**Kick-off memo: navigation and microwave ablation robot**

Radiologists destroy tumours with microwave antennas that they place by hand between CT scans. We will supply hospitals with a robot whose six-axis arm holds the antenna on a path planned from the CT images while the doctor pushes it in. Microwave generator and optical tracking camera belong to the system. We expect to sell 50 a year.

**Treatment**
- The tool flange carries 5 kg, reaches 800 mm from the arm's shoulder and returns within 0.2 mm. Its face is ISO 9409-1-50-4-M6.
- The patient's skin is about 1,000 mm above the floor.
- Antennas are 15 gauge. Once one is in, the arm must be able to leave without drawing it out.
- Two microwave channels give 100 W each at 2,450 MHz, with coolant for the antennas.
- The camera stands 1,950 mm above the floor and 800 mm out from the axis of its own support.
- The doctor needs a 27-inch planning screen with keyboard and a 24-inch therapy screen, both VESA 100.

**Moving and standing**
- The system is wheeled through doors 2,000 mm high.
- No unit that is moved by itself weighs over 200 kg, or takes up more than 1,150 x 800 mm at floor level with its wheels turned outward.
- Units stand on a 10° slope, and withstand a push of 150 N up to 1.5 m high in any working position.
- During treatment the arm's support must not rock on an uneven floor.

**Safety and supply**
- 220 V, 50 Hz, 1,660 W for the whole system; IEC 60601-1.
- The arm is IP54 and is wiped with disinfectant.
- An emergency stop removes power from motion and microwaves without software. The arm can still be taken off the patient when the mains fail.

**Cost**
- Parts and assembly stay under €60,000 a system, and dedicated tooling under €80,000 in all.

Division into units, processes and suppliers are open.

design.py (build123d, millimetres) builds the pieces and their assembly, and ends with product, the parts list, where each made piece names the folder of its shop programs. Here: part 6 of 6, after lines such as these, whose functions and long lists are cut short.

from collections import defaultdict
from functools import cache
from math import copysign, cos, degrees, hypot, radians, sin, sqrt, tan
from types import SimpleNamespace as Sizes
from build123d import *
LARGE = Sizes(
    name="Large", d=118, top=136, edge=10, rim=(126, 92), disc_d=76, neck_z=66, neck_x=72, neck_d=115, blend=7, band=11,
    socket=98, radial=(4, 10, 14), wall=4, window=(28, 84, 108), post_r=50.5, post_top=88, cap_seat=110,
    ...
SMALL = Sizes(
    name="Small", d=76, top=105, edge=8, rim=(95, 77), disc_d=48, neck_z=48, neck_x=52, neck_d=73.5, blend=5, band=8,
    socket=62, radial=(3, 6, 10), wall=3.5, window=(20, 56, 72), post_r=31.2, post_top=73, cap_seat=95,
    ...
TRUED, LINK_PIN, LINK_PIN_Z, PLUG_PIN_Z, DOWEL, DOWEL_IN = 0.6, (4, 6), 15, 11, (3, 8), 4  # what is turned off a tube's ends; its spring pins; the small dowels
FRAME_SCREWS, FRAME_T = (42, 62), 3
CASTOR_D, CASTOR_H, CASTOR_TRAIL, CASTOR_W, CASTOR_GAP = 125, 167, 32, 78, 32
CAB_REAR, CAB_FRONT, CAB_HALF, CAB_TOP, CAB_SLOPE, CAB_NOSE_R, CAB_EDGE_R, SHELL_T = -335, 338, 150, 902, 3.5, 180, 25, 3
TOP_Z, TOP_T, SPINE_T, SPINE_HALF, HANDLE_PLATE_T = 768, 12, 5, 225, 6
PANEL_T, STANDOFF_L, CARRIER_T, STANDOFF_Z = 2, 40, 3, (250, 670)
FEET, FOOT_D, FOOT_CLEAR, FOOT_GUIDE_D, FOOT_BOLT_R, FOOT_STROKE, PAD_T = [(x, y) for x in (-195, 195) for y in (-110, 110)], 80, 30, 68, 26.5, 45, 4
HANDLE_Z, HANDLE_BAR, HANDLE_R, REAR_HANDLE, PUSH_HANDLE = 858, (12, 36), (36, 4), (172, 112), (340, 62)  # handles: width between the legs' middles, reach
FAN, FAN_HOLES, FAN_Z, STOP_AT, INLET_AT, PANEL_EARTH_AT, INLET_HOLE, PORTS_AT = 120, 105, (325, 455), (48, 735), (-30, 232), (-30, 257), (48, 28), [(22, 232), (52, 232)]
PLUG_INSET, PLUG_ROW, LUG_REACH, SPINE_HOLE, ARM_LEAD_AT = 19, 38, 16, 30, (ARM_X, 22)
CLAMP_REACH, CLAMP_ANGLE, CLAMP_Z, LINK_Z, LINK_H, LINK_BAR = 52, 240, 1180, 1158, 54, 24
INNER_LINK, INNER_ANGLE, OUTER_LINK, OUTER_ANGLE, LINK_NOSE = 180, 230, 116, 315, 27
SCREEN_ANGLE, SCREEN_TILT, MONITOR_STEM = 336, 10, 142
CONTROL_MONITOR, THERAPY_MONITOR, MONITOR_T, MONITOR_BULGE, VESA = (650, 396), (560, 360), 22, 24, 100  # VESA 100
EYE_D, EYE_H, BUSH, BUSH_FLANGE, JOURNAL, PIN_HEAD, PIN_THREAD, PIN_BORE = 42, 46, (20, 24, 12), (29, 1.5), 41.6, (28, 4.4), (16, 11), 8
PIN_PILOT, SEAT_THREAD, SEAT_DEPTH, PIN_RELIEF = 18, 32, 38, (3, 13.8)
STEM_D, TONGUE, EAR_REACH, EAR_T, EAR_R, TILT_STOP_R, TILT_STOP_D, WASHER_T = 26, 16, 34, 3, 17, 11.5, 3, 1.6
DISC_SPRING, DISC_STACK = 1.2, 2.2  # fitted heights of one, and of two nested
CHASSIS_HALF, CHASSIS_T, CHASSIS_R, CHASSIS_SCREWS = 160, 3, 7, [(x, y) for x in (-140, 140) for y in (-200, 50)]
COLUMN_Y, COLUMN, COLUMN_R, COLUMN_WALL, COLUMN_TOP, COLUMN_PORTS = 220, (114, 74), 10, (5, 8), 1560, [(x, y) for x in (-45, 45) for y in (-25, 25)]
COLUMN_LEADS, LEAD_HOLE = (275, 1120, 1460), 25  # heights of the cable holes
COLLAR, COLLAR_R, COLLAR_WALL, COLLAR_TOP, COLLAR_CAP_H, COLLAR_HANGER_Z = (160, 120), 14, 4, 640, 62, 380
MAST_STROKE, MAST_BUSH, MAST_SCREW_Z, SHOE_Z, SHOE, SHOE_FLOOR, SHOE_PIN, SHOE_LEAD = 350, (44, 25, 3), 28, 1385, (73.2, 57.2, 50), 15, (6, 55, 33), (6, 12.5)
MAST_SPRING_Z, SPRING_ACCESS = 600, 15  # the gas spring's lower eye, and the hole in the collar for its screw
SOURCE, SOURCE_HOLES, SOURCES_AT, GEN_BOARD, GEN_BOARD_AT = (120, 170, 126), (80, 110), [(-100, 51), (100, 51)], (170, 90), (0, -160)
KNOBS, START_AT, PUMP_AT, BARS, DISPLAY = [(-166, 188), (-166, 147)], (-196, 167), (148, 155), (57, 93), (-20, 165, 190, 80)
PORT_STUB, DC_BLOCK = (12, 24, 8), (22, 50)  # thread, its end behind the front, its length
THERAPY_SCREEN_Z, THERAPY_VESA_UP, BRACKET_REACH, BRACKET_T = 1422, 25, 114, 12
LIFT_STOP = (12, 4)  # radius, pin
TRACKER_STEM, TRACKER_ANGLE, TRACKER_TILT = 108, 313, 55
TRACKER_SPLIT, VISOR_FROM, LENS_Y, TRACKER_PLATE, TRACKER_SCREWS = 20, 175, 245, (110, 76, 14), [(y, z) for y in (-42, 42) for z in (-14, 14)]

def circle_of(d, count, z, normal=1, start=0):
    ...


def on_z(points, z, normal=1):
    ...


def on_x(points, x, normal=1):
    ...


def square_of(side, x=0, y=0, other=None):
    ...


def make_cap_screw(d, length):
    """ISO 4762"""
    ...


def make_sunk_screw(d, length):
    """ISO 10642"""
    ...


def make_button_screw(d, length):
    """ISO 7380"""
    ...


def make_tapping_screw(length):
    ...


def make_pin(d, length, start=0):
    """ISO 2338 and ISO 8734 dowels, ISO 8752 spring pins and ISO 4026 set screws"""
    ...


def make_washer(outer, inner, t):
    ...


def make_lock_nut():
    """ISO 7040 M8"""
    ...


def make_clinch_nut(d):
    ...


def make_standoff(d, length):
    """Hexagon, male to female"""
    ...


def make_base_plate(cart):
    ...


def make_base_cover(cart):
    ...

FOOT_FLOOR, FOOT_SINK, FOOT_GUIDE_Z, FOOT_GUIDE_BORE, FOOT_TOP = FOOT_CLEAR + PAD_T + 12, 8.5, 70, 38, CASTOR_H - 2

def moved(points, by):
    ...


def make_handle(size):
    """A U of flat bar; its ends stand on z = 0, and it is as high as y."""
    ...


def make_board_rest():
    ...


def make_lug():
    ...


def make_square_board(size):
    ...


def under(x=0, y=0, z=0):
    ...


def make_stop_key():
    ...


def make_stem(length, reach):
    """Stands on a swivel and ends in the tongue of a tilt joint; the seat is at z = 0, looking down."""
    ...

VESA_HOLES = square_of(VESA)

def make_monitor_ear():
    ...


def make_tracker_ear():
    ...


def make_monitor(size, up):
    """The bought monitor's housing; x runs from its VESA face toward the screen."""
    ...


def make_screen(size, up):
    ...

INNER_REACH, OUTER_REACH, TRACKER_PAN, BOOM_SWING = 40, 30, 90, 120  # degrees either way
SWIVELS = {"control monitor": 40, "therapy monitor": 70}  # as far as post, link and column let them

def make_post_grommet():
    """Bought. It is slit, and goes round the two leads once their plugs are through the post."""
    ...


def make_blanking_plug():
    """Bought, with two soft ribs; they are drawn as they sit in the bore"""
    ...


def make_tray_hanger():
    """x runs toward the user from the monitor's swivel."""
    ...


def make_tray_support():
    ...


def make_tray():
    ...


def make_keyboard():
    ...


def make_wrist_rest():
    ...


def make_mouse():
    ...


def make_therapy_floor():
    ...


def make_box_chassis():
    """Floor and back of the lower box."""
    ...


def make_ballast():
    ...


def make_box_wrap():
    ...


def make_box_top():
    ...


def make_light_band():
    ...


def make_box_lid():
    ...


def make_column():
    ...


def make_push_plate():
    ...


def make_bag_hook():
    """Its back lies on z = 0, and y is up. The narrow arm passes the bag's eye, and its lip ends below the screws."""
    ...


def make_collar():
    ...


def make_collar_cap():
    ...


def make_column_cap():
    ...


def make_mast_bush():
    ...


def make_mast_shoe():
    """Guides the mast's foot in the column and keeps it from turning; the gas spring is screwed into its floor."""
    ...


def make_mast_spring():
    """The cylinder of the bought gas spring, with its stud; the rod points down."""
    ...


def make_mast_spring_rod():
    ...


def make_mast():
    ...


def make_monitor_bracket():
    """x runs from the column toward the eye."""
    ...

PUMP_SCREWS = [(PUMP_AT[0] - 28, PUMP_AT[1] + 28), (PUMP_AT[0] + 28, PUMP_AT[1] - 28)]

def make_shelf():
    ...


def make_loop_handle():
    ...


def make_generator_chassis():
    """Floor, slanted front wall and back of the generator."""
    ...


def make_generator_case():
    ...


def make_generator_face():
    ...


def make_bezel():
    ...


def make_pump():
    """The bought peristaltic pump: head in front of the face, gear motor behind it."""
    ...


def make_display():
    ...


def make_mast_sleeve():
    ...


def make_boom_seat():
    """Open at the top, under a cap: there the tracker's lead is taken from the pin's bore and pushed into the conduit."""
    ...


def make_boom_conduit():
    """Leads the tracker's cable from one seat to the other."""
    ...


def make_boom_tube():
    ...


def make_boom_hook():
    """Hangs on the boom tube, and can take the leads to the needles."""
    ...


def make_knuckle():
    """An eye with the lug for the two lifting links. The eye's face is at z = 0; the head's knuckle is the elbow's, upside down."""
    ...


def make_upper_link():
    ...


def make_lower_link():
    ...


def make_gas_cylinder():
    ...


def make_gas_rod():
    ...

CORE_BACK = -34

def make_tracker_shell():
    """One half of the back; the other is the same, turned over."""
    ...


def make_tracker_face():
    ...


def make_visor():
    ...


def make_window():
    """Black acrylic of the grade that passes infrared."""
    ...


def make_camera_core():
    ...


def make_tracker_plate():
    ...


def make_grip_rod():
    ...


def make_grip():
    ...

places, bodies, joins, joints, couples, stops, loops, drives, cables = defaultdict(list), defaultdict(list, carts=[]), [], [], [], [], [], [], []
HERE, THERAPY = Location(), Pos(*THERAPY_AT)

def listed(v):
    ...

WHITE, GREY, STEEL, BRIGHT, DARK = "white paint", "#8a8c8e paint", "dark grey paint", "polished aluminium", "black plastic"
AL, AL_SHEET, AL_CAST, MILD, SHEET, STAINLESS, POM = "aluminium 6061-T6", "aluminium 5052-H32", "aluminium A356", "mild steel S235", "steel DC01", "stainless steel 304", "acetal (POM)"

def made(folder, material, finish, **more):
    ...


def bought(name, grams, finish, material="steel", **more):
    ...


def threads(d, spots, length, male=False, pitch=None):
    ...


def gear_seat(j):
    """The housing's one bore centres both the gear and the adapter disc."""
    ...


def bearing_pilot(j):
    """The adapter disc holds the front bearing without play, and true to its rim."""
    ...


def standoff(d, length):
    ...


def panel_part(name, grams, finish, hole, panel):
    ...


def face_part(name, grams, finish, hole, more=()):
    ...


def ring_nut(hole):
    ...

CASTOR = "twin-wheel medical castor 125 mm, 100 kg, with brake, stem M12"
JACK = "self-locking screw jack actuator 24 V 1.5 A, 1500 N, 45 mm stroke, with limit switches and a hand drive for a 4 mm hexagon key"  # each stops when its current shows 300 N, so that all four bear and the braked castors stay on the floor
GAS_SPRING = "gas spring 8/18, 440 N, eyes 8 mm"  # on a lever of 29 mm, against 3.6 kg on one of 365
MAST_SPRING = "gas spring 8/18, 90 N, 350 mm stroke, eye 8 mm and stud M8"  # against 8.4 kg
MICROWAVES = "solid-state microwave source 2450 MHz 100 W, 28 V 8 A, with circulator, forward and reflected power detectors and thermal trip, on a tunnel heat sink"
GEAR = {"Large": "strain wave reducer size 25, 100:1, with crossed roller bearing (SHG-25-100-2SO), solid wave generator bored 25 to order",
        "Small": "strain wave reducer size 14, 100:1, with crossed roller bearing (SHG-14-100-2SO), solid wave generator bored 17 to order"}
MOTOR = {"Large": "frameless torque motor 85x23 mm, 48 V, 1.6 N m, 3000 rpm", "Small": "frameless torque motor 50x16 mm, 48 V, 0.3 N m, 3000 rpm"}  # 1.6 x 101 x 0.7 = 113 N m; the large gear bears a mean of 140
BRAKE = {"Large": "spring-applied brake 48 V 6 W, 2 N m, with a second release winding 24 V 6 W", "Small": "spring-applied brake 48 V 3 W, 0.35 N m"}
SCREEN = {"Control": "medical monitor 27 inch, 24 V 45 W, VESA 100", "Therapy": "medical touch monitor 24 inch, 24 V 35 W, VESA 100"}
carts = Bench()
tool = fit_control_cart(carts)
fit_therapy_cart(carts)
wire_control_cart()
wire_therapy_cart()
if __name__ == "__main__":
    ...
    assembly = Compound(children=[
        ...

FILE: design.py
        *[at * make_stop_key() for at in places["Stop key"]],  # Stop key
        *[at * make_stem(MONITOR_STEM, SWIVELS["control monitor"]) for at in places["Control monitor stem"]],  # Control monitor stem
        *[at * make_stem(MONITOR_STEM, SWIVELS["therapy monitor"]) for at in places["Therapy monitor stem"]],  # Therapy monitor stem
        *[at * make_monitor_ear() for at in places["Monitor ear"]],  # Monitor ear
        *[at * make_washer(19, 8.4, WASHER_T) for at in places["Friction washer"]],  # Friction washer
        *[at * make_washer(18, 8.2, DISC_SPRING) for at in places["Disc spring"]],  # Disc spring
        *[at * make_washer(18, 8.2, DISC_STACK) for at in places["Disc spring stack"]],  # Disc spring stack
        *[at * make_monitor(CONTROL_MONITOR, 0) for at in places["Control monitor"]],  # Control monitor
        *[at * make_screen(CONTROL_MONITOR, 0) for at in places["Control monitor glass"]],  # Control monitor glass
        *[at * make_monitor(THERAPY_MONITOR, THERAPY_VESA_UP) for at in places["Therapy monitor"]],  # Therapy monitor
        *[at * make_screen(THERAPY_MONITOR, THERAPY_VESA_UP) for at in places["Therapy monitor glass"]],  # Therapy monitor glass
        *[at * make_tray_hanger() for at in places["Tray hanger"]],  # Tray hanger
        *[at * make_tray_support() for at in places["Tray support"]],  # Tray support
        *[at * make_tray() for at in places["Tray"]],  # Tray
        *[at * make_keyboard() for at in places["Keyboard"]],  # Keyboard
        *[at * make_wrist_rest() for at in places["Wrist rest"]],  # Wrist rest
        *[at * make_mouse() for at in places["Mouse"]],  # Mouse
        *[at * make_base_plate("Therapy") for at in places["Therapy base plate"]],  # Therapy base plate
        *[at * make_therapy_floor() for at in places["Therapy floor plate"]],  # Therapy floor plate
        *[at * make_ballast() for at in places["Ballast"]],  # Ballast
        *[at * make_base_cover("Therapy") for at in places["Therapy base cover"]],  # Therapy base cover
        *[at * make_box_chassis() for at in places["Box chassis"]],  # Box chassis
        *[at * make_box_wrap() for at in places["Box wrap"]],  # Box wrap
        *[at * make_box_top() for at in places["Box top"]],  # Box top
        *[at * make_light_band() for at in places["Light band"]],  # Light band
        *[at * make_box_lid() for at in places["Box lid"]],  # Box lid
        *[at * make_column() for at in places["Column"]],  # Column
        *[at * make_collar() for at in places["Collar"]],  # Collar
        *[at * make_collar_cap() for at in places["Collar cap"]],  # Collar cap
        *[at * make_column_cap() for at in places["Column cap"]],  # Column cap
        *[at * make_mast() for at in places["Mast"]],  # Mast
        *[at * make_mast_bush() for at in places["Mast bush"]],  # Mast bush
        *[at * make_mast_shoe() for at in places["Mast shoe"]],  # Mast shoe
        *[at * make_monitor_bracket() for at in places["Monitor bracket"]],  # Monitor bracket
        *[at * make_shelf() for at in places["Shelf"]],  # Shelf
        *[at * make_loop_handle() for at in places["Loop handle"]],  # Loop handle
        *[at * make_push_plate() for at in places["Push plate"]],  # Push plate
        *[at * make_bag_hook() for at in places["Bag hook"]],  # Bag hook
        *[at * make_handle(PUSH_HANDLE) for at in places["Push handle"]],  # Push handle
        *[at * make_generator_chassis() for at in places["Generator chassis"]],  # Generator chassis
        *[at * make_generator_case() for at in places["Generator case"]],  # Generator case
        *[at * make_generator_face() for at in places["Generator face"]],  # Generator face
        *[at * make_bezel() for at in places["Bezel"]],  # Bezel
        *[at * make_square_board(GEN_BOARD) for at in places["Generator board"]],  # Generator board
        *[at * make_pump() for at in places["Coolant pump"]],  # Coolant pump
        *[at * make_display() for at in places["Display"]],  # Display
        *[at * make_mast_sleeve() for at in places["Mast sleeve"]],  # Mast sleeve
        *[at * make_boom_seat() for at in places["Boom seat"]],  # Boom seat
        *[at * make_boom_tube() for at in places["Boom tube"]],  # Boom tube
        *[at * make_boom_conduit() for at in places["Boom conduit"]],  # Boom conduit
        *[at * make_boom_hook() for at in places["Boom hook"]],  # Boom hook
        *[at * make_knuckle() for at in places["Knuckle"]],  # Knuckle
        *[at * make_blanking_plug() for at in places["Knuckle cap"]],  # Knuckle cap
        *[at * make_upper_link() for at in places["Upper lifting link"]],  # Upper lifting link
        *[at * make_lower_link() for at in places["Lower lifting link"]],  # Lower lifting link
        *[at * make_gas_cylinder() for at in places["Gas spring"]],  # Gas spring
        *[at * make_gas_rod() for at in places["Gas spring rod"]],  # Gas spring rod
        *[at * make_mast_spring() for at in places["Mast spring"]],  # Mast spring
        *[at * make_mast_spring_rod() for at in places["Mast spring rod"]],  # Mast spring rod
        *[at * make_stem(TRACKER_STEM, TRACKER_PAN) for at in places["Tracker stem"]],  # Tracker stem
        *[at * make_tracker_ear() for at in places["Tracker ear"]],  # Tracker ear
        *[at * make_tracker_plate() for at in places["Tracker plate"]],  # Tracker plate
        *[at * make_tracker_shell() for at in places["Tracker shell"]],  # Tracker shell
        *[at * make_tracker_face() for at in places["Tracker face"]],  # Tracker face
        *[at * make_visor() for at in places["Tracker visor"]],  # Tracker visor
        *[at * make_window() for at in places["Tracker window"]],  # Tracker window
        *[at * make_camera_core() for at in places["Camera core"]],  # Camera core
        *[at * make_grip_rod() for at in places["Grip rod"]],  # Grip rod
        *[at * make_grip() for at in places["Grip"]],  # Grip
        *[at * make_cap_screw(3, 6) for at in places["Cap screw M3x6"]],  # Cap screw M3x6
        *[at * make_cap_screw(3, 8) for at in places["Cap screw M3x8"]],  # Cap screw M3x8
        *[at * make_cap_screw(3, 10) for at in places["Cap screw M3x10"]],  # Cap screw M3x10
        *[at * make_cap_screw(3, 25) for at in places["Cap screw M3x25"]],  # Cap screw M3x25
        *[at * make_cap_screw(3, 30) for at in places["Cap screw M3x30"]],  # Cap screw M3x30
        *[at * make_cap_screw(4, 6) for at in places["Cap screw M4x6"]],  # Cap screw M4x6
        *[at * make_cap_screw(4, 8) for at in places["Cap screw M4x8"]],  # Cap screw M4x8
        *[at * make_cap_screw(4, 16) for at in places["Cap screw M4x16"]],  # Cap screw M4x16
        *[at * make_cap_screw(4, 35) for at in places["Cap screw M4x35"]],  # Cap screw M4x35
        *[at * make_cap_screw(4, 45) for at in places["Cap screw M4x45"]],  # Cap screw M4x45
        *[at * make_cap_screw(5, 16) for at in places["Cap screw M5x16"]],  # Cap screw M5x16
        *[at * make_cap_screw(6, 16) for at in places["Cap screw M6x16"]],  # Cap screw M6x16
        *[at * make_cap_screw(6, 20) for at in places["Cap screw M6x20"]],  # Cap screw M6x20
        *[at * make_cap_screw(6, 45) for at in places["Cap screw M6x45"]],  # Cap screw M6x45
        *[at * make_cap_screw(8, 16) for at in places["Cap screw M8x16"]],  # Cap screw M8x16
        *[at * make_cap_screw(8, 25) for at in places["Cap screw M8x25"]],  # Cap screw M8x25
        *[at * make_cap_screw(8, 30) for at in places["Cap screw M8x30"]],  # Cap screw M8x30
        *[at * make_cap_screw(8, 40) for at in places["Cap screw M8x40"]],  # Cap screw M8x40
        *[at * make_cap_screw(8, 45) for at in places["Cap screw M8x45"]],  # Cap screw M8x45
        *[at * make_cap_screw(8, 50) for at in places["Cap screw M8x50"]],  # Cap screw M8x50
        *[at * make_cap_screw(8, 80) for at in places["Cap screw M8x80"]],  # Cap screw M8x80
        *[at * make_cap_screw(8, 120) for at in places["Cap screw M8x120"]],  # Cap screw M8x120
        *[at * make_sunk_screw(3, 10) for at in places["Sunk screw M3x10"]],  # Sunk screw M3x10
        *[at * make_sunk_screw(4, 12) for at in places["Sunk screw M4x12"]],  # Sunk screw M4x12
        *[at * make_sunk_screw(4, 14) for at in places["Sunk screw M4x14"]],  # Sunk screw M4x14
        *[at * make_sunk_screw(4, 40) for at in places["Sunk screw M4x40"]],  # Sunk screw M4x40
        *[at * make_button_screw(4, 6) for at in places["Button screw M4x6"]],  # Button screw M4x6
        *[at * make_button_screw(4, 8) for at in places["Button screw M4x8"]],  # Button screw M4x8
        *[at * make_button_screw(4, 10) for at in places["Button screw M4x10"]],  # Button screw M4x10
        *[at * make_button_screw(6, 20) for at in places["Button screw M6x20"]],  # Button screw M6x20
        *[at * make_pin(6, 5, -5) for at in places["Set screw M6x5"]],  # Set screw M6x5
        *[at * make_pin(6, 8, -8) for at in places["Set screw M6x8"]],  # Set screw M6x8
        *[at * make_washer(8, 4.3, 0.5) for at in places["Earth lock washer"]],  # Earth lock washer
        *[at * make_lug() for at in places["Earth lug"]],  # Earth lug
        *[at * make_washer(8.3, 5, PANEL_T + 2) for at in places["Panel grommet"]],  # Panel grommet
        *[at * make_washer(LEAD_HOLE + 0.3, LEAD_HOLE - 3, CHASSIS_T + 2) for at in places["Lead grommet"]],  # Lead grommet
        *[at * make_washer(LEAD_HOLE + 0.3, LEAD_HOLE - 3, COLUMN_WALL[1]) for at in places["Column grommet"]],  # Column grommet
        *[at * make_washer(SPINE_HOLE + 0.3, SPINE_HOLE - 4, SPINE_T + 2) for at in places["Frame grommet"]],  # Frame grommet
        *[at * make_post_grommet() for at in places["Post grommet"]],  # Post grommet
        *[at * make_washer(SPRING_ACCESS + 0.3, 0, COLLAR_WALL + 1) for at in places["Collar plug"]],  # Collar plug
        *[at * make_washer(LARGE.lead_hole + 0.2, LARGE.lead_hole - 1, LARGE.can_end - LARGE.rear_bearing) for at in places["Large lead grommet"]],  # Large lead grommet
        *[at * make_washer(SMALL.lead_hole + 0.2, SMALL.lead_hole - 1, SMALL.can_end - SMALL.rear_bearing) for at in places["Small lead grommet"]],  # Small lead grommet
        *[at * make_cap_screw(4, 8) for at in places["Earth screw"]],  # Earth screw
        *[at * make_tapping_screw(25) for at in places["Hood screw"]],  # Hood screw
        *[at * make_tapping_screw(13) for at in places["Nose screw"]],  # Nose screw
        *[at * make_clinch_nut(4) for at in places["Clinch nut M4"]],  # Clinch nut M4
        *[at * make_clinch_nut(5) for at in places["Clinch nut M5"]],  # Clinch nut M5
        *[at * make_lock_nut() for at in places["Lock nut M8"]],  # Lock nut M8
        *[at * make_pin(6, 14) for at in places["Dowel 6x14"]],  # Dowel 6x14
        *[at * make_pin(*DOWEL) for at in places["Dowel 3x8"]],  # Dowel 3x8
        *[at * make_pin(*LINK_PIN) for at in places["Spring pin"]],  # Spring pin
        *[at * make_pin(*SHOE_PIN[:2]) for at in places["Mast pin"]],  # Mast pin
        *[at * make_pin(8, 20) for at in places["Dowel 8x20"]],  # Dowel 8x20
        *[at * make_pin(TILT_STOP_D, 24) for at in places["Tilt stop pin"]],  # Tilt stop pin
        *[at * make_pin(8, 30) for at in places["Link pin"]],  # Link pin
        *[at * make_pin(LIFT_STOP[1], 36) for at in places["Lift stop pin"]],  # Lift stop pin
        *[at * make_standoff(3, 10) for at in places["Standoff M3x10"]],  # Standoff M3x10
        *[at * make_board_rest() for at in places["Board rest"]],  # Board rest
        *[at * make_standoff(3, 20) for at in places["Standoff M3x20"]],  # Standoff M3x20
        *[at * make_standoff(3, 22) for at in places["Standoff M3x22"]],  # Standoff M3x22
        *[at * make_standoff(4, 40) for at in places["Standoff M4x40"]],  # Standoff M4x40
    ])
    feet_down = {f"foot {k}": FOOT_CLEAR for k in range(1, len(FEET) + 1)}
    over_patient = {"base": -20, "shoulder": 44, "elbow": -28, "wrist 1": -18, "wrist 2": 15, "wrist 3": 0}
    product = {
        "name": "Navigation and microwave ablation robot with six-axis arm",
        "yearly": 50,
        "pieces": {
            "Control base plate": made("control_base_plate", MILD, STEEL),
            "Control base cover": made("control_base_cover", "ABS", WHITE),
            "Frame floor": made("frame_floor", MILD, STEEL),
            "Frame tube": made("frame_tube", MILD, STEEL),
            "Spine": made("spine", MILD, STEEL),
            "Top plate": made("top_plate", MILD, STEEL),
            "Arm column": made("arm_column", MILD, STEEL),
            "Arm plate": made("arm_plate", MILD, STEEL),
            "Handle plate": made("handle_plate", MILD, STEEL),
            "Castor stem": bought(CASTOR, 180, "chrome", threads=threads(12, [Pos(0, 0, CASTOR_H + 14)], 14, True)),
            "Castor fork": bought(CASTOR, 330, "#b4b5b3 plastic", "PA6"),
            "Castor wheels": bought(CASTOR, 480, "#dededc plastic", "PA6"),
            "Foot guide": made("foot_guide", AL, "black anodised aluminium"),
            "Foot": made("foot", MILD, "blackened steel"),
            "Foot pad": made("foot_pad", "rubber NBR", "black rubber"),
            "Foot jack": bought(JACK, 950, "aluminium"),
            "Foot jack rod": bought(JACK, 250, "chrome", threads=threads(8, [under(0, 0, FOOT_FLOOR)], 18)),
            "Foot key": bought("hexagon driver 4x150", 60, "red plastic"),
            "Key holder": bought("self-adhesive tool holder", 10, "#d8d8d8 plastic", "PA6"),
            "Right shell": made("right_shell", "ABS", WHITE),
            "Right carrier": made("right_carrier", AL_SHEET, "aluminium"),
            "Right door": made("right_door", SHEET, WHITE),
            "Left shell": made("left_shell", "ABS", WHITE),
            "Left carrier": made("left_carrier", AL_SHEET, "aluminium"),
            "Left door": made("left_door", SHEET, WHITE),
            "Door stud": made("door_stud", MILD, WHITE),
            "Front panel": made("front_panel", SHEET, WHITE),
            "Rear panel": made("rear_panel", SHEET, WHITE),
            "Rear deck": made("rear_deck", "PA12", "#ececec paint"),
            "Deck": made("deck", "PA12", "#ececec paint"),
            "Pedestal": made("pedestal", "PA12", "#ececec paint"),
            "Seam seal": bought("self-adhesive closed-cell silicone foam strip 8x3", 2, "#d8d8d8 rubber", "foam"),
            "Nose": made("nose", "PA12", "#ececec paint"),
            "Light rim": made("light_rim", "acrylic", "#62cfea plastic"),
            "Oval panel": made("oval_panel", "acrylic", "#262626 plastic"),
            "Light strip": bought("LED strip, blue, 24 V 1 W", 3, "white plastic", "plastic"),
            "Rear handle": made("rear_handle", "aluminium 6061-T4", "aluminium"),
            "Pedal hanger": made("pedal_hanger", AL_SHEET, WHITE),
            "Cable hook": made("cable_hook", AL_SHEET, GREY),
            "Foot switch": bought("guarded medical foot switch, 24 V, IPX8, with a make and a break contact and a 3 m lead", 600, "#77787a plastic", "plastic"),
            "Workstation": bought("medical workstation with graphics card, two network ports and USB, 220 V 300 W", 6000, "aluminium", "aluminium"),
            "Battery backup": bought("battery backup 220 V 1500 VA, LiFePO4 cells with protection and fuse, remote on/off input that opens outputs and battery, USB status port", 4800, "aluminium", "aluminium"),
            "Arm controller": bought("arm motion controller with PoE network switch, CAN FD, enabling input, brake chopper, and fuses for the 48 V arm bus (15 A) and release core (1 A), 24 V 50 W", 2500, "aluminium", "aluminium"),
            "Drive supply": bought("medical power supply 220 V to 48 V 13 A, 600 W", 1600, "aluminium", "aluminium"),
            "Logic supply": bought("medical power supply 220 V to 24 V 15 A, 360 W", 850, "aluminium", "aluminium"),
            "Safety relay": bought("two-channel safety relay with monitored manual reset and contactors, three contacts of 48 V 25 A", 400, "aluminium", "aluminium"),
            "Generator supply": bought("medical power supply 220 V to 28 V 21 A and 24 V 4 A, 690 W", 1600, "aluminium", "aluminium"),
            "Release battery": bought("buffer battery 24 V 0.6 Ah, LiFePO4 cells with charger, protection, thermistor and fuse", 300, "aluminium", "aluminium"),
            "Microwave source": bought(MICROWAVES, 2700, "aluminium", "aluminium", threads=threads(4, on_z(square_of(SOURCE_HOLES[0], other=SOURCE_HOLES[1]), 0, -1), 10)),
            "Isolation transformer": bought("toroidal isolation transformer 220 V 1500 VA, with a 10 ohm inrush limiter and a thermal cut-out", 10500, DARK),
            "Fan": bought("fan 120 mm, 24 V 3 W", 150, DARK, "plastic", threads=threads(4, on_z(square_of(FAN_HOLES), 25), 25)),
            "Mains inlet": bought("mains inlet IEC 60320 C14 with filter, fuses and switch, 250 V 10 A", 90, DARK, "plastic"),
            "Stop button": panel_part("emergency stop button 22 mm, two break contacts", 45, "red plastic", 22, PANEL_T),
            "Deck button": panel_part("push button 22 mm, 24 V, IP65 with panel seal", 25, "#d8d8d8 plastic", 22, SHELL_T),
            "Power switch": panel_part("latching push button 22 mm with lamp, 24 V", 25, "#2f8f46 plastic", 22, PANEL_T),
            "Reset button": panel_part("push button 22 mm, 24 V, one make contact", 25, "blue plastic", 22, PANEL_T),
            "Release button": panel_part("guarded push button 22 mm, 24 V, two make contacts", 30, "yellow plastic", 22, PANEL_T),
            "Network socket": panel_part("panel coupler 22 mm, RJ45, with 4 kV network isolator", 35, DARK, 22, PANEL_T),
            "USB socket": panel_part("panel coupler 22 mm, USB 3 type A", 25, DARK, 22, PANEL_T),
            "Panel socket": panel_part("keyed push-pull socket 16 mm", 20, "chrome", 16, PANEL_T),
            "Box socket": panel_part("keyed push-pull socket 16 mm, long", 20, "chrome", 16, CHASSIS_T),
            "Supply socket": panel_part("keyed push-pull socket 22 mm, two poles of 25 A and two of 5 A", 45, "chrome", 22, CHASSIS_T),
            "Knob": face_part("rotary encoder with knob, bush with flat", 20, "white plastic", 10),
            "Start button": face_part("push button 16 mm, 24 V", 15, "#1d4a2c plastic", 16),
            "Microwave port": face_part("coaxial bulkhead socket type N, 50 ohm, for a D hole", 40, "chrome", 16, threads(PORT_STUB[0], [under(0, 0, -PORT_STUB[1])], PORT_STUB[2], True, 1)),
            "Probe socket": face_part("keyed push-pull socket 10 mm for a temperature needle", 10, "chrome", 10),
            "DC block": bought("inner and outer DC block, 50 ohm, 2450 MHz 150 W, 4 kV, in an insulating sleeve", 60, DARK, "plastic", threads=threads(PORT_STUB[0], [under()], PORT_STUB[2], pitch=1)),
            "Ring nut M10": ring_nut(10),
            "Ring nut M16": ring_nut(16),
            "Ring nut M22": ring_nut(22),
            "Cart board": made("cart_board", "FR4", "green plastic"),
            "Arm base": made("arm_base", AL, BRIGHT),
            "Large housing": made("large_housing", AL_CAST, GREY),
            "Small housing": made("small_housing", AL_CAST, GREY),
            "Long small housing": made("long_small_housing", AL_CAST, GREY),
            "Large cap": made("large_cap", "PA12", WHITE),
            "Large cap seal": bought("self-adhesive closed-cell silicone foam strip 2x3, 366 long", 0.6, "#d8d8d8 rubber", "foam"),
            "Large cap disc": made("large_cap_disc", "acrylic", DARK),
            "Large output flange": made("large_output_flange", "aluminium 7075-T6", "aluminium"),
            "Large cable tube": made("large_cable_tube", STAINLESS, "stainless steel"),
            "Large adapter disc": made("large_adapter_disc", AL, "aluminium"),
            "Large motor can": made("large_motor_can", AL, "aluminium"),
            "Large motor shaft": made("large_motor_shaft", "steel C45", "steel"),
            "Large wave spacer": made("large_wave_spacer", "steel C45", "steel"),
            "Large driver board": made("large_driver_board", "FR4", "green plastic"),
            "Large flexspline": bought(GEAR["Large"], 620, "steel"),
            "Large rigid ring": bought(GEAR["Large"], 560, "steel", threads=threads(LARGE.out_screws[0], circle_of(LARGE.out_screws[2], LARGE.out_screws[1], LARGE.plate, -1), 2.5 * LARGE.out_screws[0])),
            "Large wave generator": bought(GEAR["Large"], 130, "steel"),
            "Large stator": bought(MOTOR["Large"], 540, "copper"),
            "Large rotor": bought(MOTOR["Large"], 170, "blackened steel"),
            "Large brake": bought(BRAKE["Large"], 290, "zinc steel"),
            "Large brake disc": bought(BRAKE["Large"], 50, "blackened steel"),
            "Large bearing inner ring": {"bought": "BEARING 6805"},
            "Large bearing outer ring": {"bought": "BEARING 6805"},
            "Large tube bearing inner ring": bought("sealed ball bearing 6703-2RS 17x23x4", 1.6, "steel", "bearing steel 100Cr6"),
            "Large tube bearing outer ring": bought("sealed ball bearing 6703-2RS 17x23x4", 2.4, "steel", "bearing steel 100Cr6"),
            "Large wave spring": bought("wave spring for bearing 6805, free height 2.5, fitted 1", 1, "blackened steel", "spring steel"),
            "Large motor encoder ring": bought("motor encoder ring 46 mm, optical", 18, "chrome"),
            "Large output encoder ring": bought("absolute encoder ring 32 mm on its hub, magnetic, 19 bit", 8, "blackened steel"),
            "Large encoder read head": bought("encoder read head for two rings, SPI, 3.3 V, large", 3, DARK, "plastic"),
            "Large lip seal": bought("rotary lip seal 104x112x3.5, made to order", 3, "black rubber", "rubber NBR"),
            "Large tube seal": bought("rotary lip seal G 17x23x3", 1.3, "black rubber", "rubber NBR"),
            "Large band": bought("flat rubber ring 112x11, stretched on", 8, "black rubber", "rubber NBR"),
            "Small cap": made("small_cap", "PA12", WHITE),
            "Small cap seal": bought("self-adhesive closed-cell silicone foam strip 2x3, 230 long", 0.4, "#d8d8d8 rubber", "foam"),
            "Small cap disc": made("small_cap_disc", "acrylic", "white plastic"),
            "Small output flange": made("small_output_flange", "aluminium 7075-T6", "aluminium"),
            "Small cable tube": made("small_cable_tube", STAINLESS, "stainless steel"),
            "Small adapter disc": made("small_adapter_disc", AL, "aluminium"),
            "Small motor can": made("small_motor_can", AL, "aluminium"),
            "Small motor shaft": made("small_motor_shaft", "steel C45", "steel"),
            "Small wave spacer": made("small_wave_spacer", "steel C45", "steel"),
            "Small driver board": made("small_driver_board", "FR4", "green plastic"),
            "Small flexspline": bought(GEAR["Small"], 170, "steel"),
            "Small rigid ring": bought(GEAR["Small"], 130, "steel", threads=threads(SMALL.out_screws[0], circle_of(SMALL.out_screws[2], SMALL.out_screws[1], SMALL.plate, -1), 2.5 * SMALL.out_screws[0])),
            "Small wave generator": bought(GEAR["Small"], 30, "steel"),
            "Small stator": bought(MOTOR["Small"], 135, "copper"),
            "Small rotor": bought(MOTOR["Small"], 45, "blackened steel"),
            "Small brake": bought(BRAKE["Small"], 75, "zinc steel"),
            "Small brake disc": bought(BRAKE["Small"], 15, "blackened steel"),
            "Small bearing inner ring": {"bought": "BEARING 6803"},
            "Small bearing outer ring": {"bought": "BEARING 6803"},
            "Small tube bearing inner ring": bought("sealed ball bearing 6700-2RS 10x15x4", 0.8, "steel", "bearing steel 100Cr6"),
            "Small tube bearing outer ring": bought("sealed ball bearing 6700-2RS 10x15x4", 1.1, "steel", "bearing steel 100Cr6"),
            "Small wave spring": bought("wave spring for bearing 6803, free height 2.5, fitted 1", 1, "blackened steel", "spring steel"),
            "Small motor encoder ring": bought("motor encoder ring 30 mm, optical", 6, "chrome"),
            "Small output encoder ring": bought("absolute encoder ring 20 mm on its hub, magnetic, 19 bit", 3, "blackened steel"),
            "Small encoder read head": bought("encoder read head for two rings, SPI, 3.3 V, small", 2, DARK, "plastic"),
            "Small lip seal": bought("rotary lip seal 65x72x3.5, made to order", 2, "black rubber", "rubber NBR"),
            "Small tube seal": bought("rotary lip seal G 10x14x3", 0.5, "black rubber", "rubber NBR"),

            "Small band": bought("flat rubber ring 72x8, stretched on", 3, "black rubber", "rubber NBR"),
            "Forearm band": bought("flat rubber ring 89x11, stretched on", 6, "black rubber", "rubber NBR"),
            "Upper arm tube": made("upper_arm_tube", AL, BRIGHT),
            "Upper arm flange": made("upper_arm_flange", AL, BRIGHT),
            "Forearm tube": made("forearm_tube", AL, BRIGHT),
            "Forearm flange": made("forearm_flange", AL, BRIGHT),
            "Forearm plug": made("forearm_plug", AL, BRIGHT),
            "Tool flange": made("tool_flange", AL, BRIGHT),
            "Tool adapter": made("tool_adapter", AL, BRIGHT),
            "Guide hub": made("guide_hub", AL, BRIGHT),
            "Guide arm": made("guide_arm", AL, BRIGHT),
            "Elbow bend": made("elbow_bend", AL_CAST, GREY),
            "Tool socket": bought("tool socket M8, 8 poles, with cap", 12, "chrome", threads=threads(8, [HERE], 11, True)),
            "Tool supply": bought("encapsulated converter 48 V to 24 V 0.6 A, current-limited and short-circuit proof", 16, DARK, "plastic"),
            "Bus terminator": bought("encapsulated CAN terminating resistor 120 ohm 0.5 W, with two leads", 1, DARK, "plastic"),
            "Marker frame": made("marker_frame", STAINLESS, "stainless steel"),
            "Guide sleeve": made("guide_sleeve", POM, "white plastic"),
            "Marker ball": bought("reflective marker ball 11.5 mm on M3 post", 2, "#b9bcc2 plastic", "plastic", threads=threads(3, [HERE], FRAME_T, True)),
            "Hand screw": bought("star knob screw M6x16, stainless", 28, "chrome", "stainless steel", threads=threads(6, [HERE], 16, True)),
            "Sleeve screw": bought("star knob screw M3x10, stainless", 3, "chrome", "stainless steel", threads=threads(3, [HERE], 10, True)),
            "Post foot": made("post_foot", AL, "aluminium"),
            "Monitor post": made("monitor_post", STAINLESS, "chrome"),
            "Post clamp": made("post_clamp", AL, BRIGHT),
            "Inner monitor link": made("inner_monitor_link", AL, BRIGHT, threads=threads(16, [Pos(x, 0, LINK_H - PIN_PILOT) for x in (0, INNER_LINK)], SEAT_THREAD - PIN_PILOT)),
            "Outer monitor link": made("outer_monitor_link", AL, BRIGHT),
            "Pivot pin": made("pivot_pin", "stainless steel 420", "stainless steel", threads=threads(16, [Pos(0, 0, -PIN_PILOT - PIN_RELIEF[0])], PIN_THREAD[1] - PIN_RELIEF[0], True)),
            "Pivot bush": made("pivot_bush", POM, "white plastic"),
            "Pivot wave spring": bought("interlaced wave spring 20.4x28, 2 x 5 turns of 0.5 with 4.5 waves, free height 8.2, fitted 6.5, solid 5, 900 N", 11, "blackened steel", "spring steel"),
            "Pivot shim": bought("shim ring DIN 988 20x28x0.5, stainless", 1.2, "stainless steel", "stainless steel"),
            "Stop key": made("stop_key", "aluminium 7075-T6", "aluminium"),
            "Control monitor stem": made("control_monitor_stem", AL, WHITE, threads=threads(16, [under(0, 0, PIN_PILOT)], SEAT_THREAD - PIN_PILOT)),
            "Therapy monitor stem": made("therapy_monitor_stem", AL, WHITE, threads=threads(16, [under(0, 0, PIN_PILOT)], SEAT_THREAD - PIN_PILOT)),
            "Monitor ear": made("monitor_ear", MILD, WHITE),
            "Friction washer": bought("bronze washer 8.4x19x1.6", 3, "bronze", "phosphor bronze"),
            "Disc spring": bought("disc spring DIN 2093 18x8.2x1, free height 1.5, fitted 1.2, 1230 N", 1.6, "blackened steel", "spring steel"),
            "Disc spring stack": bought("two nested disc springs DIN 2093 18x8.2x1, free height 2.5, fitted 2.2, 2460 N", 3.2, "blackened steel", "spring steel"),
            "Control monitor": bought(SCREEN["Control"], 5200, "white plastic", "plastic", threads=threads(4, on_x(VESA_HOLES, 0, -1), 10)),
            "Control monitor glass": bought(SCREEN["Control"], 900, "#2a2a2a plastic", "glass"),
            "Therapy monitor": bought(SCREEN["Therapy"], 4100, "white plastic", "plastic", threads=threads(4, on_x(VESA_HOLES, 0, -1), 10)),
            "Therapy monitor glass": bought(SCREEN["Therapy"], 800, "#2a2a2a plastic", "glass"),
            "Tray hanger": made("tray_hanger", AL_SHEET, "aluminium"),
            "Tray support": made("tray_support", "PA12", "#55585c paint"),
            "Tray": made("tray", AL_SHEET, WHITE),
            "Keyboard": bought("sealed medical keyboard, wireless", 520, "white plastic", "plastic"),
            "Wrist rest": bought("wrist rest 440 mm", 200, "black rubber", "rubber EPDM"),
            "Mouse": bought("sealed medical mouse, wireless", 100, "#b5b7b8 plastic", "plastic"),
            "Therapy base plate": made("therapy_base_plate", MILD, STEEL),
            "Therapy floor plate": made("therapy_floor_plate", MILD, STEEL),
            "Ballast": made("ballast", MILD, STEEL),
            "Therapy base cover": made("therapy_base_cover", "ABS", WHITE),
            "Box chassis": made("box_chassis", AL_SHEET, WHITE),
            "Box wrap": made("box_wrap", SHEET, WHITE),
            "Box top": made("box_top", SHEET, WHITE),
            "Light band": made("light_band", "acrylic", "#62cfea plastic"),
            "Box lid": made("box_lid", "ABS", "white plastic"),
            "Column": made("column", "aluminium 6063-T6", "#d0d0d0 paint"),
            "Collar": made("collar", "aluminium 6063-T6", "#dcdcdc paint"),
            "Collar cap": made("collar_cap", "PA12", "#dcdcdc paint"),
            "Column cap": made("column_cap", AL, WHITE),
            "Mast": made("mast", STAINLESS, "chrome"),
            "Mast bush": made("mast_bush", POM, "white plastic"),
            "Mast shoe": made("mast_shoe", POM, "white plastic"),
            "Monitor bracket": made("monitor_bracket", AL, WHITE),
            "Shelf": made("shelf", MILD, WHITE),
            "Loop handle": made("loop_handle", "aluminium 6061-T4", BRIGHT),
            "Push plate": made("push_plate", MILD, WHITE),
            "Bag hook": made("bag_hook", STAINLESS, "stainless steel"),
            "Push handle": made("push_handle", "aluminium 6061-T4", "aluminium"),
            "Generator chassis": made("generator_chassis", AL_SHEET, WHITE),
            "Generator case": made("generator_case", AL_SHEET, WHITE),
            "Generator face": made("generator_face", "acrylic", "#1c1c1c plastic"),
            "Bezel": made("bezel", STAINLESS, "chrome"),
            "Generator board": made("generator_board", "FR4", "green plastic"),
            "Coolant pump": bought("peristaltic pump with flip-top head, 24 V 12 W, two channels, with speed signal, lid switch and flow detector", 520, "white plastic", "plastic", threads=threads(4, on_z(moved(PUMP_SCREWS, (-PUMP_AT[0], -PUMP_AT[1])), 0, -1), 10)),
            "Display": bought("display module 190x80, 5 V 2 W, serial", 130, DARK, "glass"),
            "Mast sleeve": made("mast_sleeve", AL, WHITE),
            "Boom seat": made("boom_seat", AL, WHITE, threads=threads(16, [under(0, 0, PIN_PILOT)], SEAT_THREAD - PIN_PILOT)),
            "Boom tube": made("boom_tube", "aluminium 6063-T6", WHITE),
            "Boom conduit": made("boom_conduit", "aluminium 6063-T6", "aluminium"),
            "Boom hook": made("boom_hook", "PA12", WHITE),
            "Knuckle": made("knuckle", AL, WHITE),
            "Knuckle cap": bought("ribbed blanking plug for bore 30, head 42", 5, "white plastic", "LDPE"),
            "Upper lifting link": made("upper_lifting_link", AL_SHEET, WHITE),
            "Lower lifting link": made("lower_lifting_link", AL_SHEET, "#d0d0d0 paint"),
            "Gas spring": bought(GAS_SPRING, 170, "black paint"),
            "Gas spring rod": bought(GAS_SPRING, 70, "chrome"),
            "Mast spring": bought(MAST_SPRING, 260, "black paint", threads=threads(8, [Pos(0, 0, SHOE_Z + 12)], 12, True)),
            "Mast spring rod": bought(MAST_SPRING, 160, "chrome"),
            "Tracker stem": made("tracker_stem", AL, WHITE, threads=threads(16, [under(0, 0, PIN_PILOT)], SEAT_THREAD - PIN_PILOT)),
            "Tracker ear": made("tracker_ear", MILD, WHITE),
            "Tracker plate": made("tracker_plate", AL, WHITE),
            "Tracker shell": made("tracker_shell", "PA12", WHITE),
            "Tracker face": made("tracker_face", "PA12", "#e2e2e2 paint"),
            "Tracker visor": made("tracker_visor", "PA12", "black paint"),
            "Tracker window": made("tracker_window", "acrylic", DARK),
            "Camera core": bought("stereo infrared tracking camera core, 490 mm base, with emitter rings, power over Ethernet 48 V 20 W", 1250, DARK, "aluminium", threads=threads(4, on_x(TRACKER_SCREWS, CORE_BACK, -1), 10)),
            "Grip rod": made("grip_rod", STAINLESS, "chrome"),
            "Grip": made("grip", AL, "#e2e2e2 paint"),
            "Cap screw M3x6": {"bought": "ISO4762 M3x6"},
            "Cap screw M3x8": {"bought": "ISO4762 M3x8"},
            "Cap screw M3x10": {"bought": "ISO4762 M3x10"},
            "Cap screw M3x25": {"bought": "ISO4762 M3x25"},
            "Cap screw M3x30": {"bought": "ISO4762 M3x30"},
            "Cap screw M4x6": {"bought": "ISO4762 M4x6"},
            "Cap screw M4x8": {"bought": "ISO4762 M4x8"},
            "Cap screw M4x16": {"bought": "ISO4762 M4x16"},
            "Cap screw M4x35": {"bought": "ISO4762 M4x35"},
            "Cap screw M4x45": {"bought": "ISO4762 M4x45"},
            "Cap screw M5x16": {"bought": "ISO4762 M5x16"},
            "Cap screw M6x16": {"bought": "ISO4762 M6x16"},
            "Cap screw M6x20": {"bought": "ISO4762 M6x20"},
            "Cap screw M6x45": {"bought": "ISO4762 M6x45"},
            "Cap screw M8x16": {"bought": "ISO4762 M8x16"},
            "Cap screw M8x25": {"bought": "ISO4762 M8x25"},
            "Cap screw M8x30": {"bought": "ISO4762 M8x30"},
            "Cap screw M8x40": {"bought": "ISO4762 M8x40"},
            "Cap screw M8x45": {"bought": "ISO4762 M8x45"},
            "Cap screw M8x50": {"bought": "ISO4762 M8x50"},
            "Cap screw M8x80": {"bought": "ISO4762 M8x80"},
            "Cap screw M8x120": {"bought": "ISO4762 M8x120"},
            "Sunk screw M3x10": {"bought": "ISO10642 M3x10"},
            "Sunk screw M4x12": {"bought": "ISO10642 M4x12"},
            "Sunk screw M4x14": {"bought": "ISO10642 M4x14"},
            "Sunk screw M4x40": {"bought": "ISO10642 M4x40"},
            "Button screw M4x6": {"bought": "ISO7380 M4x6"},
            "Button screw M4x8": {"bought": "ISO7380 M4x8"},
            "Button screw M4x10": {"bought": "ISO7380 M4x10"},
            "Button screw M6x20": {"bought": "ISO7380 M6x20"},
            "Set screw M6x5": {"bought": "ISO4026 M6x5"},
            "Set screw M6x8": {"bought": "ISO4026 M6x8"},
            "Earth lock washer": bought("serrated lock washer DIN 6798 A4.3", 0.1, "zinc steel"),
            "Earth lug": bought("crimp ring terminal M4, 1.5 mm2", 0.7, "zinc steel", "copper"),
            "Panel grommet": bought("rubber grommet for hole 8", 0.3, "black rubber", "rubber EPDM"),
            "Lead grommet": bought("rubber grommet for hole 25", 1.5, "black rubber", "rubber EPDM"),
            "Column grommet": bought("rubber cable bush for hole 25", 1.5, "black rubber", "rubber EPDM"),
            "Frame grommet": bought("rubber cable bush for hole 30", 2, "black rubber", "rubber EPDM"),
            "Post grommet": bought("slit rubber cable bush for hole 24", 4, "black rubber", "rubber EPDM"),
            "Collar plug": bought("blind rubber grommet for hole 15", 1, "#d8d8d8 rubber", "rubber EPDM"),
            "Large lead grommet": bought("silicone cable bush for hole 6.5", 0.1, "black rubber", "silicone"),
            "Small lead grommet": bought("silicone cable bush for hole 4.5", 0.1, "black rubber", "silicone"),
            "Earth screw": {"bought": "ISO4762 M4x8", "finish": "zinc steel"},
            "Hood screw": {"bought": "TAPPING 4.2x25"},
            "Nose screw": {"bought": "TAPPING 4.2x13"},
            "Clinch nut M4": {"bought": "CLINCH M4"},
            "Clinch nut M5": {"bought": "CLINCH M5"},
            "Lock nut M8": {"bought": "ISO7040 M8"},
            "Dowel 6x14": {"bought": "ISO2338 6x14"},
            "Dowel 3x8": {"bought": "ISO2338 3x8"},
            "Spring pin": bought("slotted spring pin ISO 8752 4x6, stainless", 0.4, "stainless steel", "stainless steel"),
            "Mast pin": bought("slotted spring pin ISO 8752 6x55, stainless", 7, "stainless steel", "stainless steel"),
            "Dowel 8x20": {"bought": "ISO2338 8x20"},
            "Tilt stop pin": bought("hardened dowel pin ISO 8734 3x24", 1.3, "steel", "bearing steel 100Cr6"),
            "Link pin": {"bought": "ISO2338 8x30"},
            "Lift stop pin": bought("hardened dowel pin ISO 8734 4x36", 3.5, "steel", "bearing steel 100Cr6"),
            "Standoff M3x10": standoff(3, 10),
            "Board rest": bought("self-adhesive nylon board rest 8x10, foot 18x18", 1, "white plastic", "PA6"),
            "Standoff M3x20": standoff(3, 20),
            "Standoff M3x22": standoff(3, 22),
            "Standoff M4x40": standoff(4, 40),
        },
        "bodies": bodies, "joins": joins, "joints": joints, "stops": stops, "loops": loops, "couples": couples, "drives": drives,
        # Stop circuit (yellow leads)
        #   Three stop buttons (on the left shell, on the rear panel, on the generator) lie in series in two channels, which run through the link lead and hold in a safety relay on each cart.
        #   With a button pressed or the link lead out, contacts open the arm's 48 V, the arm's release core (brake coils and gate drivers), the foot jacks' 24 V and the microwave sources' 28 V. No firmware takes part.
        #   A relay closes again only when the reset button of its cart (rear panel, generator's back) is pressed and let go.
        # Set in the controllers, which tell each other their state by CAN; silence counts as "on" and "moving"
        #   While the battery backup reports by its USB lead that it runs on its battery, the workstation tells the arm controller, and the generator's silence counts as "off": the arm can withdraw though the therapy cart is dead.
        #   The arm moves only while both microwave sources are off, and they start only while its brakes are closed.
        #   The brakes close, with the motors still holding, before an antenna goes in, and open only after the doctor has confirmed that it has left the guide.
        # With everything dead, or a relay, supply or board failed
        #   The key on the rear panel winds each foot up through a door slot. While the release button is held, the release battery (24 V 0.25 A, kept charged by the logic supply) feeds the second winding of the base's brake
        #   by a lead of its own, past relay and boards: the arm swings off the patient by hand, and cannot fall, since shoulder and elbow stay braked.
        # Control cart
        #   220 V 6 A: inlet (switch and fuses in both cores; earth to screws of its own on the spine and the rear panel), transformer, battery backup; from there workstation, logic supply and drive supply,
        #     the power switch on the rear panel goes to the backup's remote input, and the backup's USB lead has the workstation shut down before outputs and battery open. Only then is the cart off: the backup runs on,
        #     so that the arm can be withdrawn when the mains fail. Doors are earthed by the serrated washers under their screws, and the front panel by its bare faces on the frame.
        #   48 V 13 A: drive supply, safety relay, arm controller (its fuse and brake chopper stay on the bus after a stop, and it plans moves within 600 W), then the arm bus from driver board to driver board to the tool supply, which gives the tool socket 24 V 0.6 A.
        #     To the elbow: 48 V on two cores of 1.5 mm2 (red, black) and XT30 plugs of 15 A; release core and CAN FD (grey) on plugs of their own. From there one lead of loose cores, 4 A, behind the 4 A fuse of the elbow board's wrist plug. Contacts are crimped before, and latched into their housings after, they pass a wrist.
        #     Each driver board: motor (three orange leads; large 9 A rated and 14 A peak on 1.5 mm2 and an MR30 plug of 15 A, small 1 A and 2.5 A), both encoders (read head soldered under it),
        #     and brake (blue lead; from the release core by a low-side switch, large 0.13 A, small 0.06 A; a suppressor in series with its freewheel diode lets it close quickly).
        #     The CAN bus ends in 120 ohms at both ends: in the arm controller, and in the bus terminator on the last board's onward plug.
        #   24 V 15 A: logic supply, cart board; from its fused plugs the four foot jacks (through the safety relay; an H bridge and a shunt each, 1.5 A, with their limit switches), two fans, two light strips,
        #     deck buttons (hold to run), foot switch (through its rear socket), monitor (1.9 A), and the arm controller (2.1 A, with CAN): 10.4 A in all.
        #     The foot switch's make and break contacts must both have changed over before gates on the cart board close the arm controller's enabling input, so a short, a broken core or a stuck contact stops the arm.
        #   Workstation: video to the monitor and the link socket, USB from the link socket (touch), Ethernet to the arm controller; the network and USB sockets on the rear panel bring in the CT images.
        # Therapy cart
        #   220 V 3 A: inlet (earth to its own screw on the chassis), transformer, generator supply.
        #   28 V 21 A: safety relay, up the column, the generator's supply socket, both microwave sources (8 A each).
        #     Each source's coax ends in a 4 kV DC block behind its port, and the ports stand in the acrylic face, 5 from any metal: each antenna floats.
        #   24 V 4 A: box fan, light strips, safety relay, touch monitor (1.5 A), and in the 28 V lead to the fused generator board (1 A).
        #     Generator board: the pump and the pair of fans (a low-side switch each); from the pump its speed, lid and flow; to each source enable and power, and from it forward power, reflected power and thermal trip;
        #     four temperature needles behind a 4 kV barrier; knobs, start button, display, foot switch, CAN. A watchdog chip resets the controller, which drops both enables.
        #     Gates pass the enables only while the 28 V is there and both contacts of the foot switch have changed over; the controller reads all three, and wants a new start after a stop. A sounder gives the energy tone and the alarms.
        #   The link socket takes the lead from the control cart, which is unplugged as drawn: the stop circuit, CAN, video, USB for the touch screen, and the tracker (Ethernet with 48 V 0.5 A).
        #     The tracker's lead is plugged into the camera through the back of the head, drawn bare end first down boom and mast with the four caps off, and ends in a punch-down jack behind the link socket.
        "cables": cables,
        "tools": [{"on": "Tool flange-1", "at": listed(tool.position), "payload_kg": 5}],
        "order": carts.steps,
        "show": [
            {"move": {**feet_down, "boom swivel": 25, "boom elbow": -15, "boom lift": -14, "tracker pan": 20, "tracker tilt": -12}, "seconds": 1.2},
            {"move": over_patient, "seconds": 1.6},
            {"move": {"shoulder": 54, "elbow": -26, "wrist 1": -22, "wrist 2": -20, "wrist 3": 30}, "seconds": 1.2},
            {"light": True, "seconds": 0.8},
            {"move": {name: 0 for name in over_patient}, "seconds": 1.6},
        ],
        "tolerances": {
            **{name: gear_seat(j) for name, j in (("Large housing", LARGE), ("Small housing", SMALL), ("Long small housing", SMALL))},
            **{f"{j.name} adapter disc": bearing_pilot(j) for j in (LARGE, SMALL)},
            **{f"{j.name} motor can": {"general": "ISO 2768-mK", "features": [{"at": [0, 0, j.adapter + 1], "d": j.stator_d, "size": "H6"}]} for j in (LARGE, SMALL)},
            "together": [["Marker frame", "Guide arm"]]},  # their dowel holes are reamed as a pair, which is then calibrated as one
        "spec": {"grams": 334000, "volts": 220, "watts": 1660},
    }
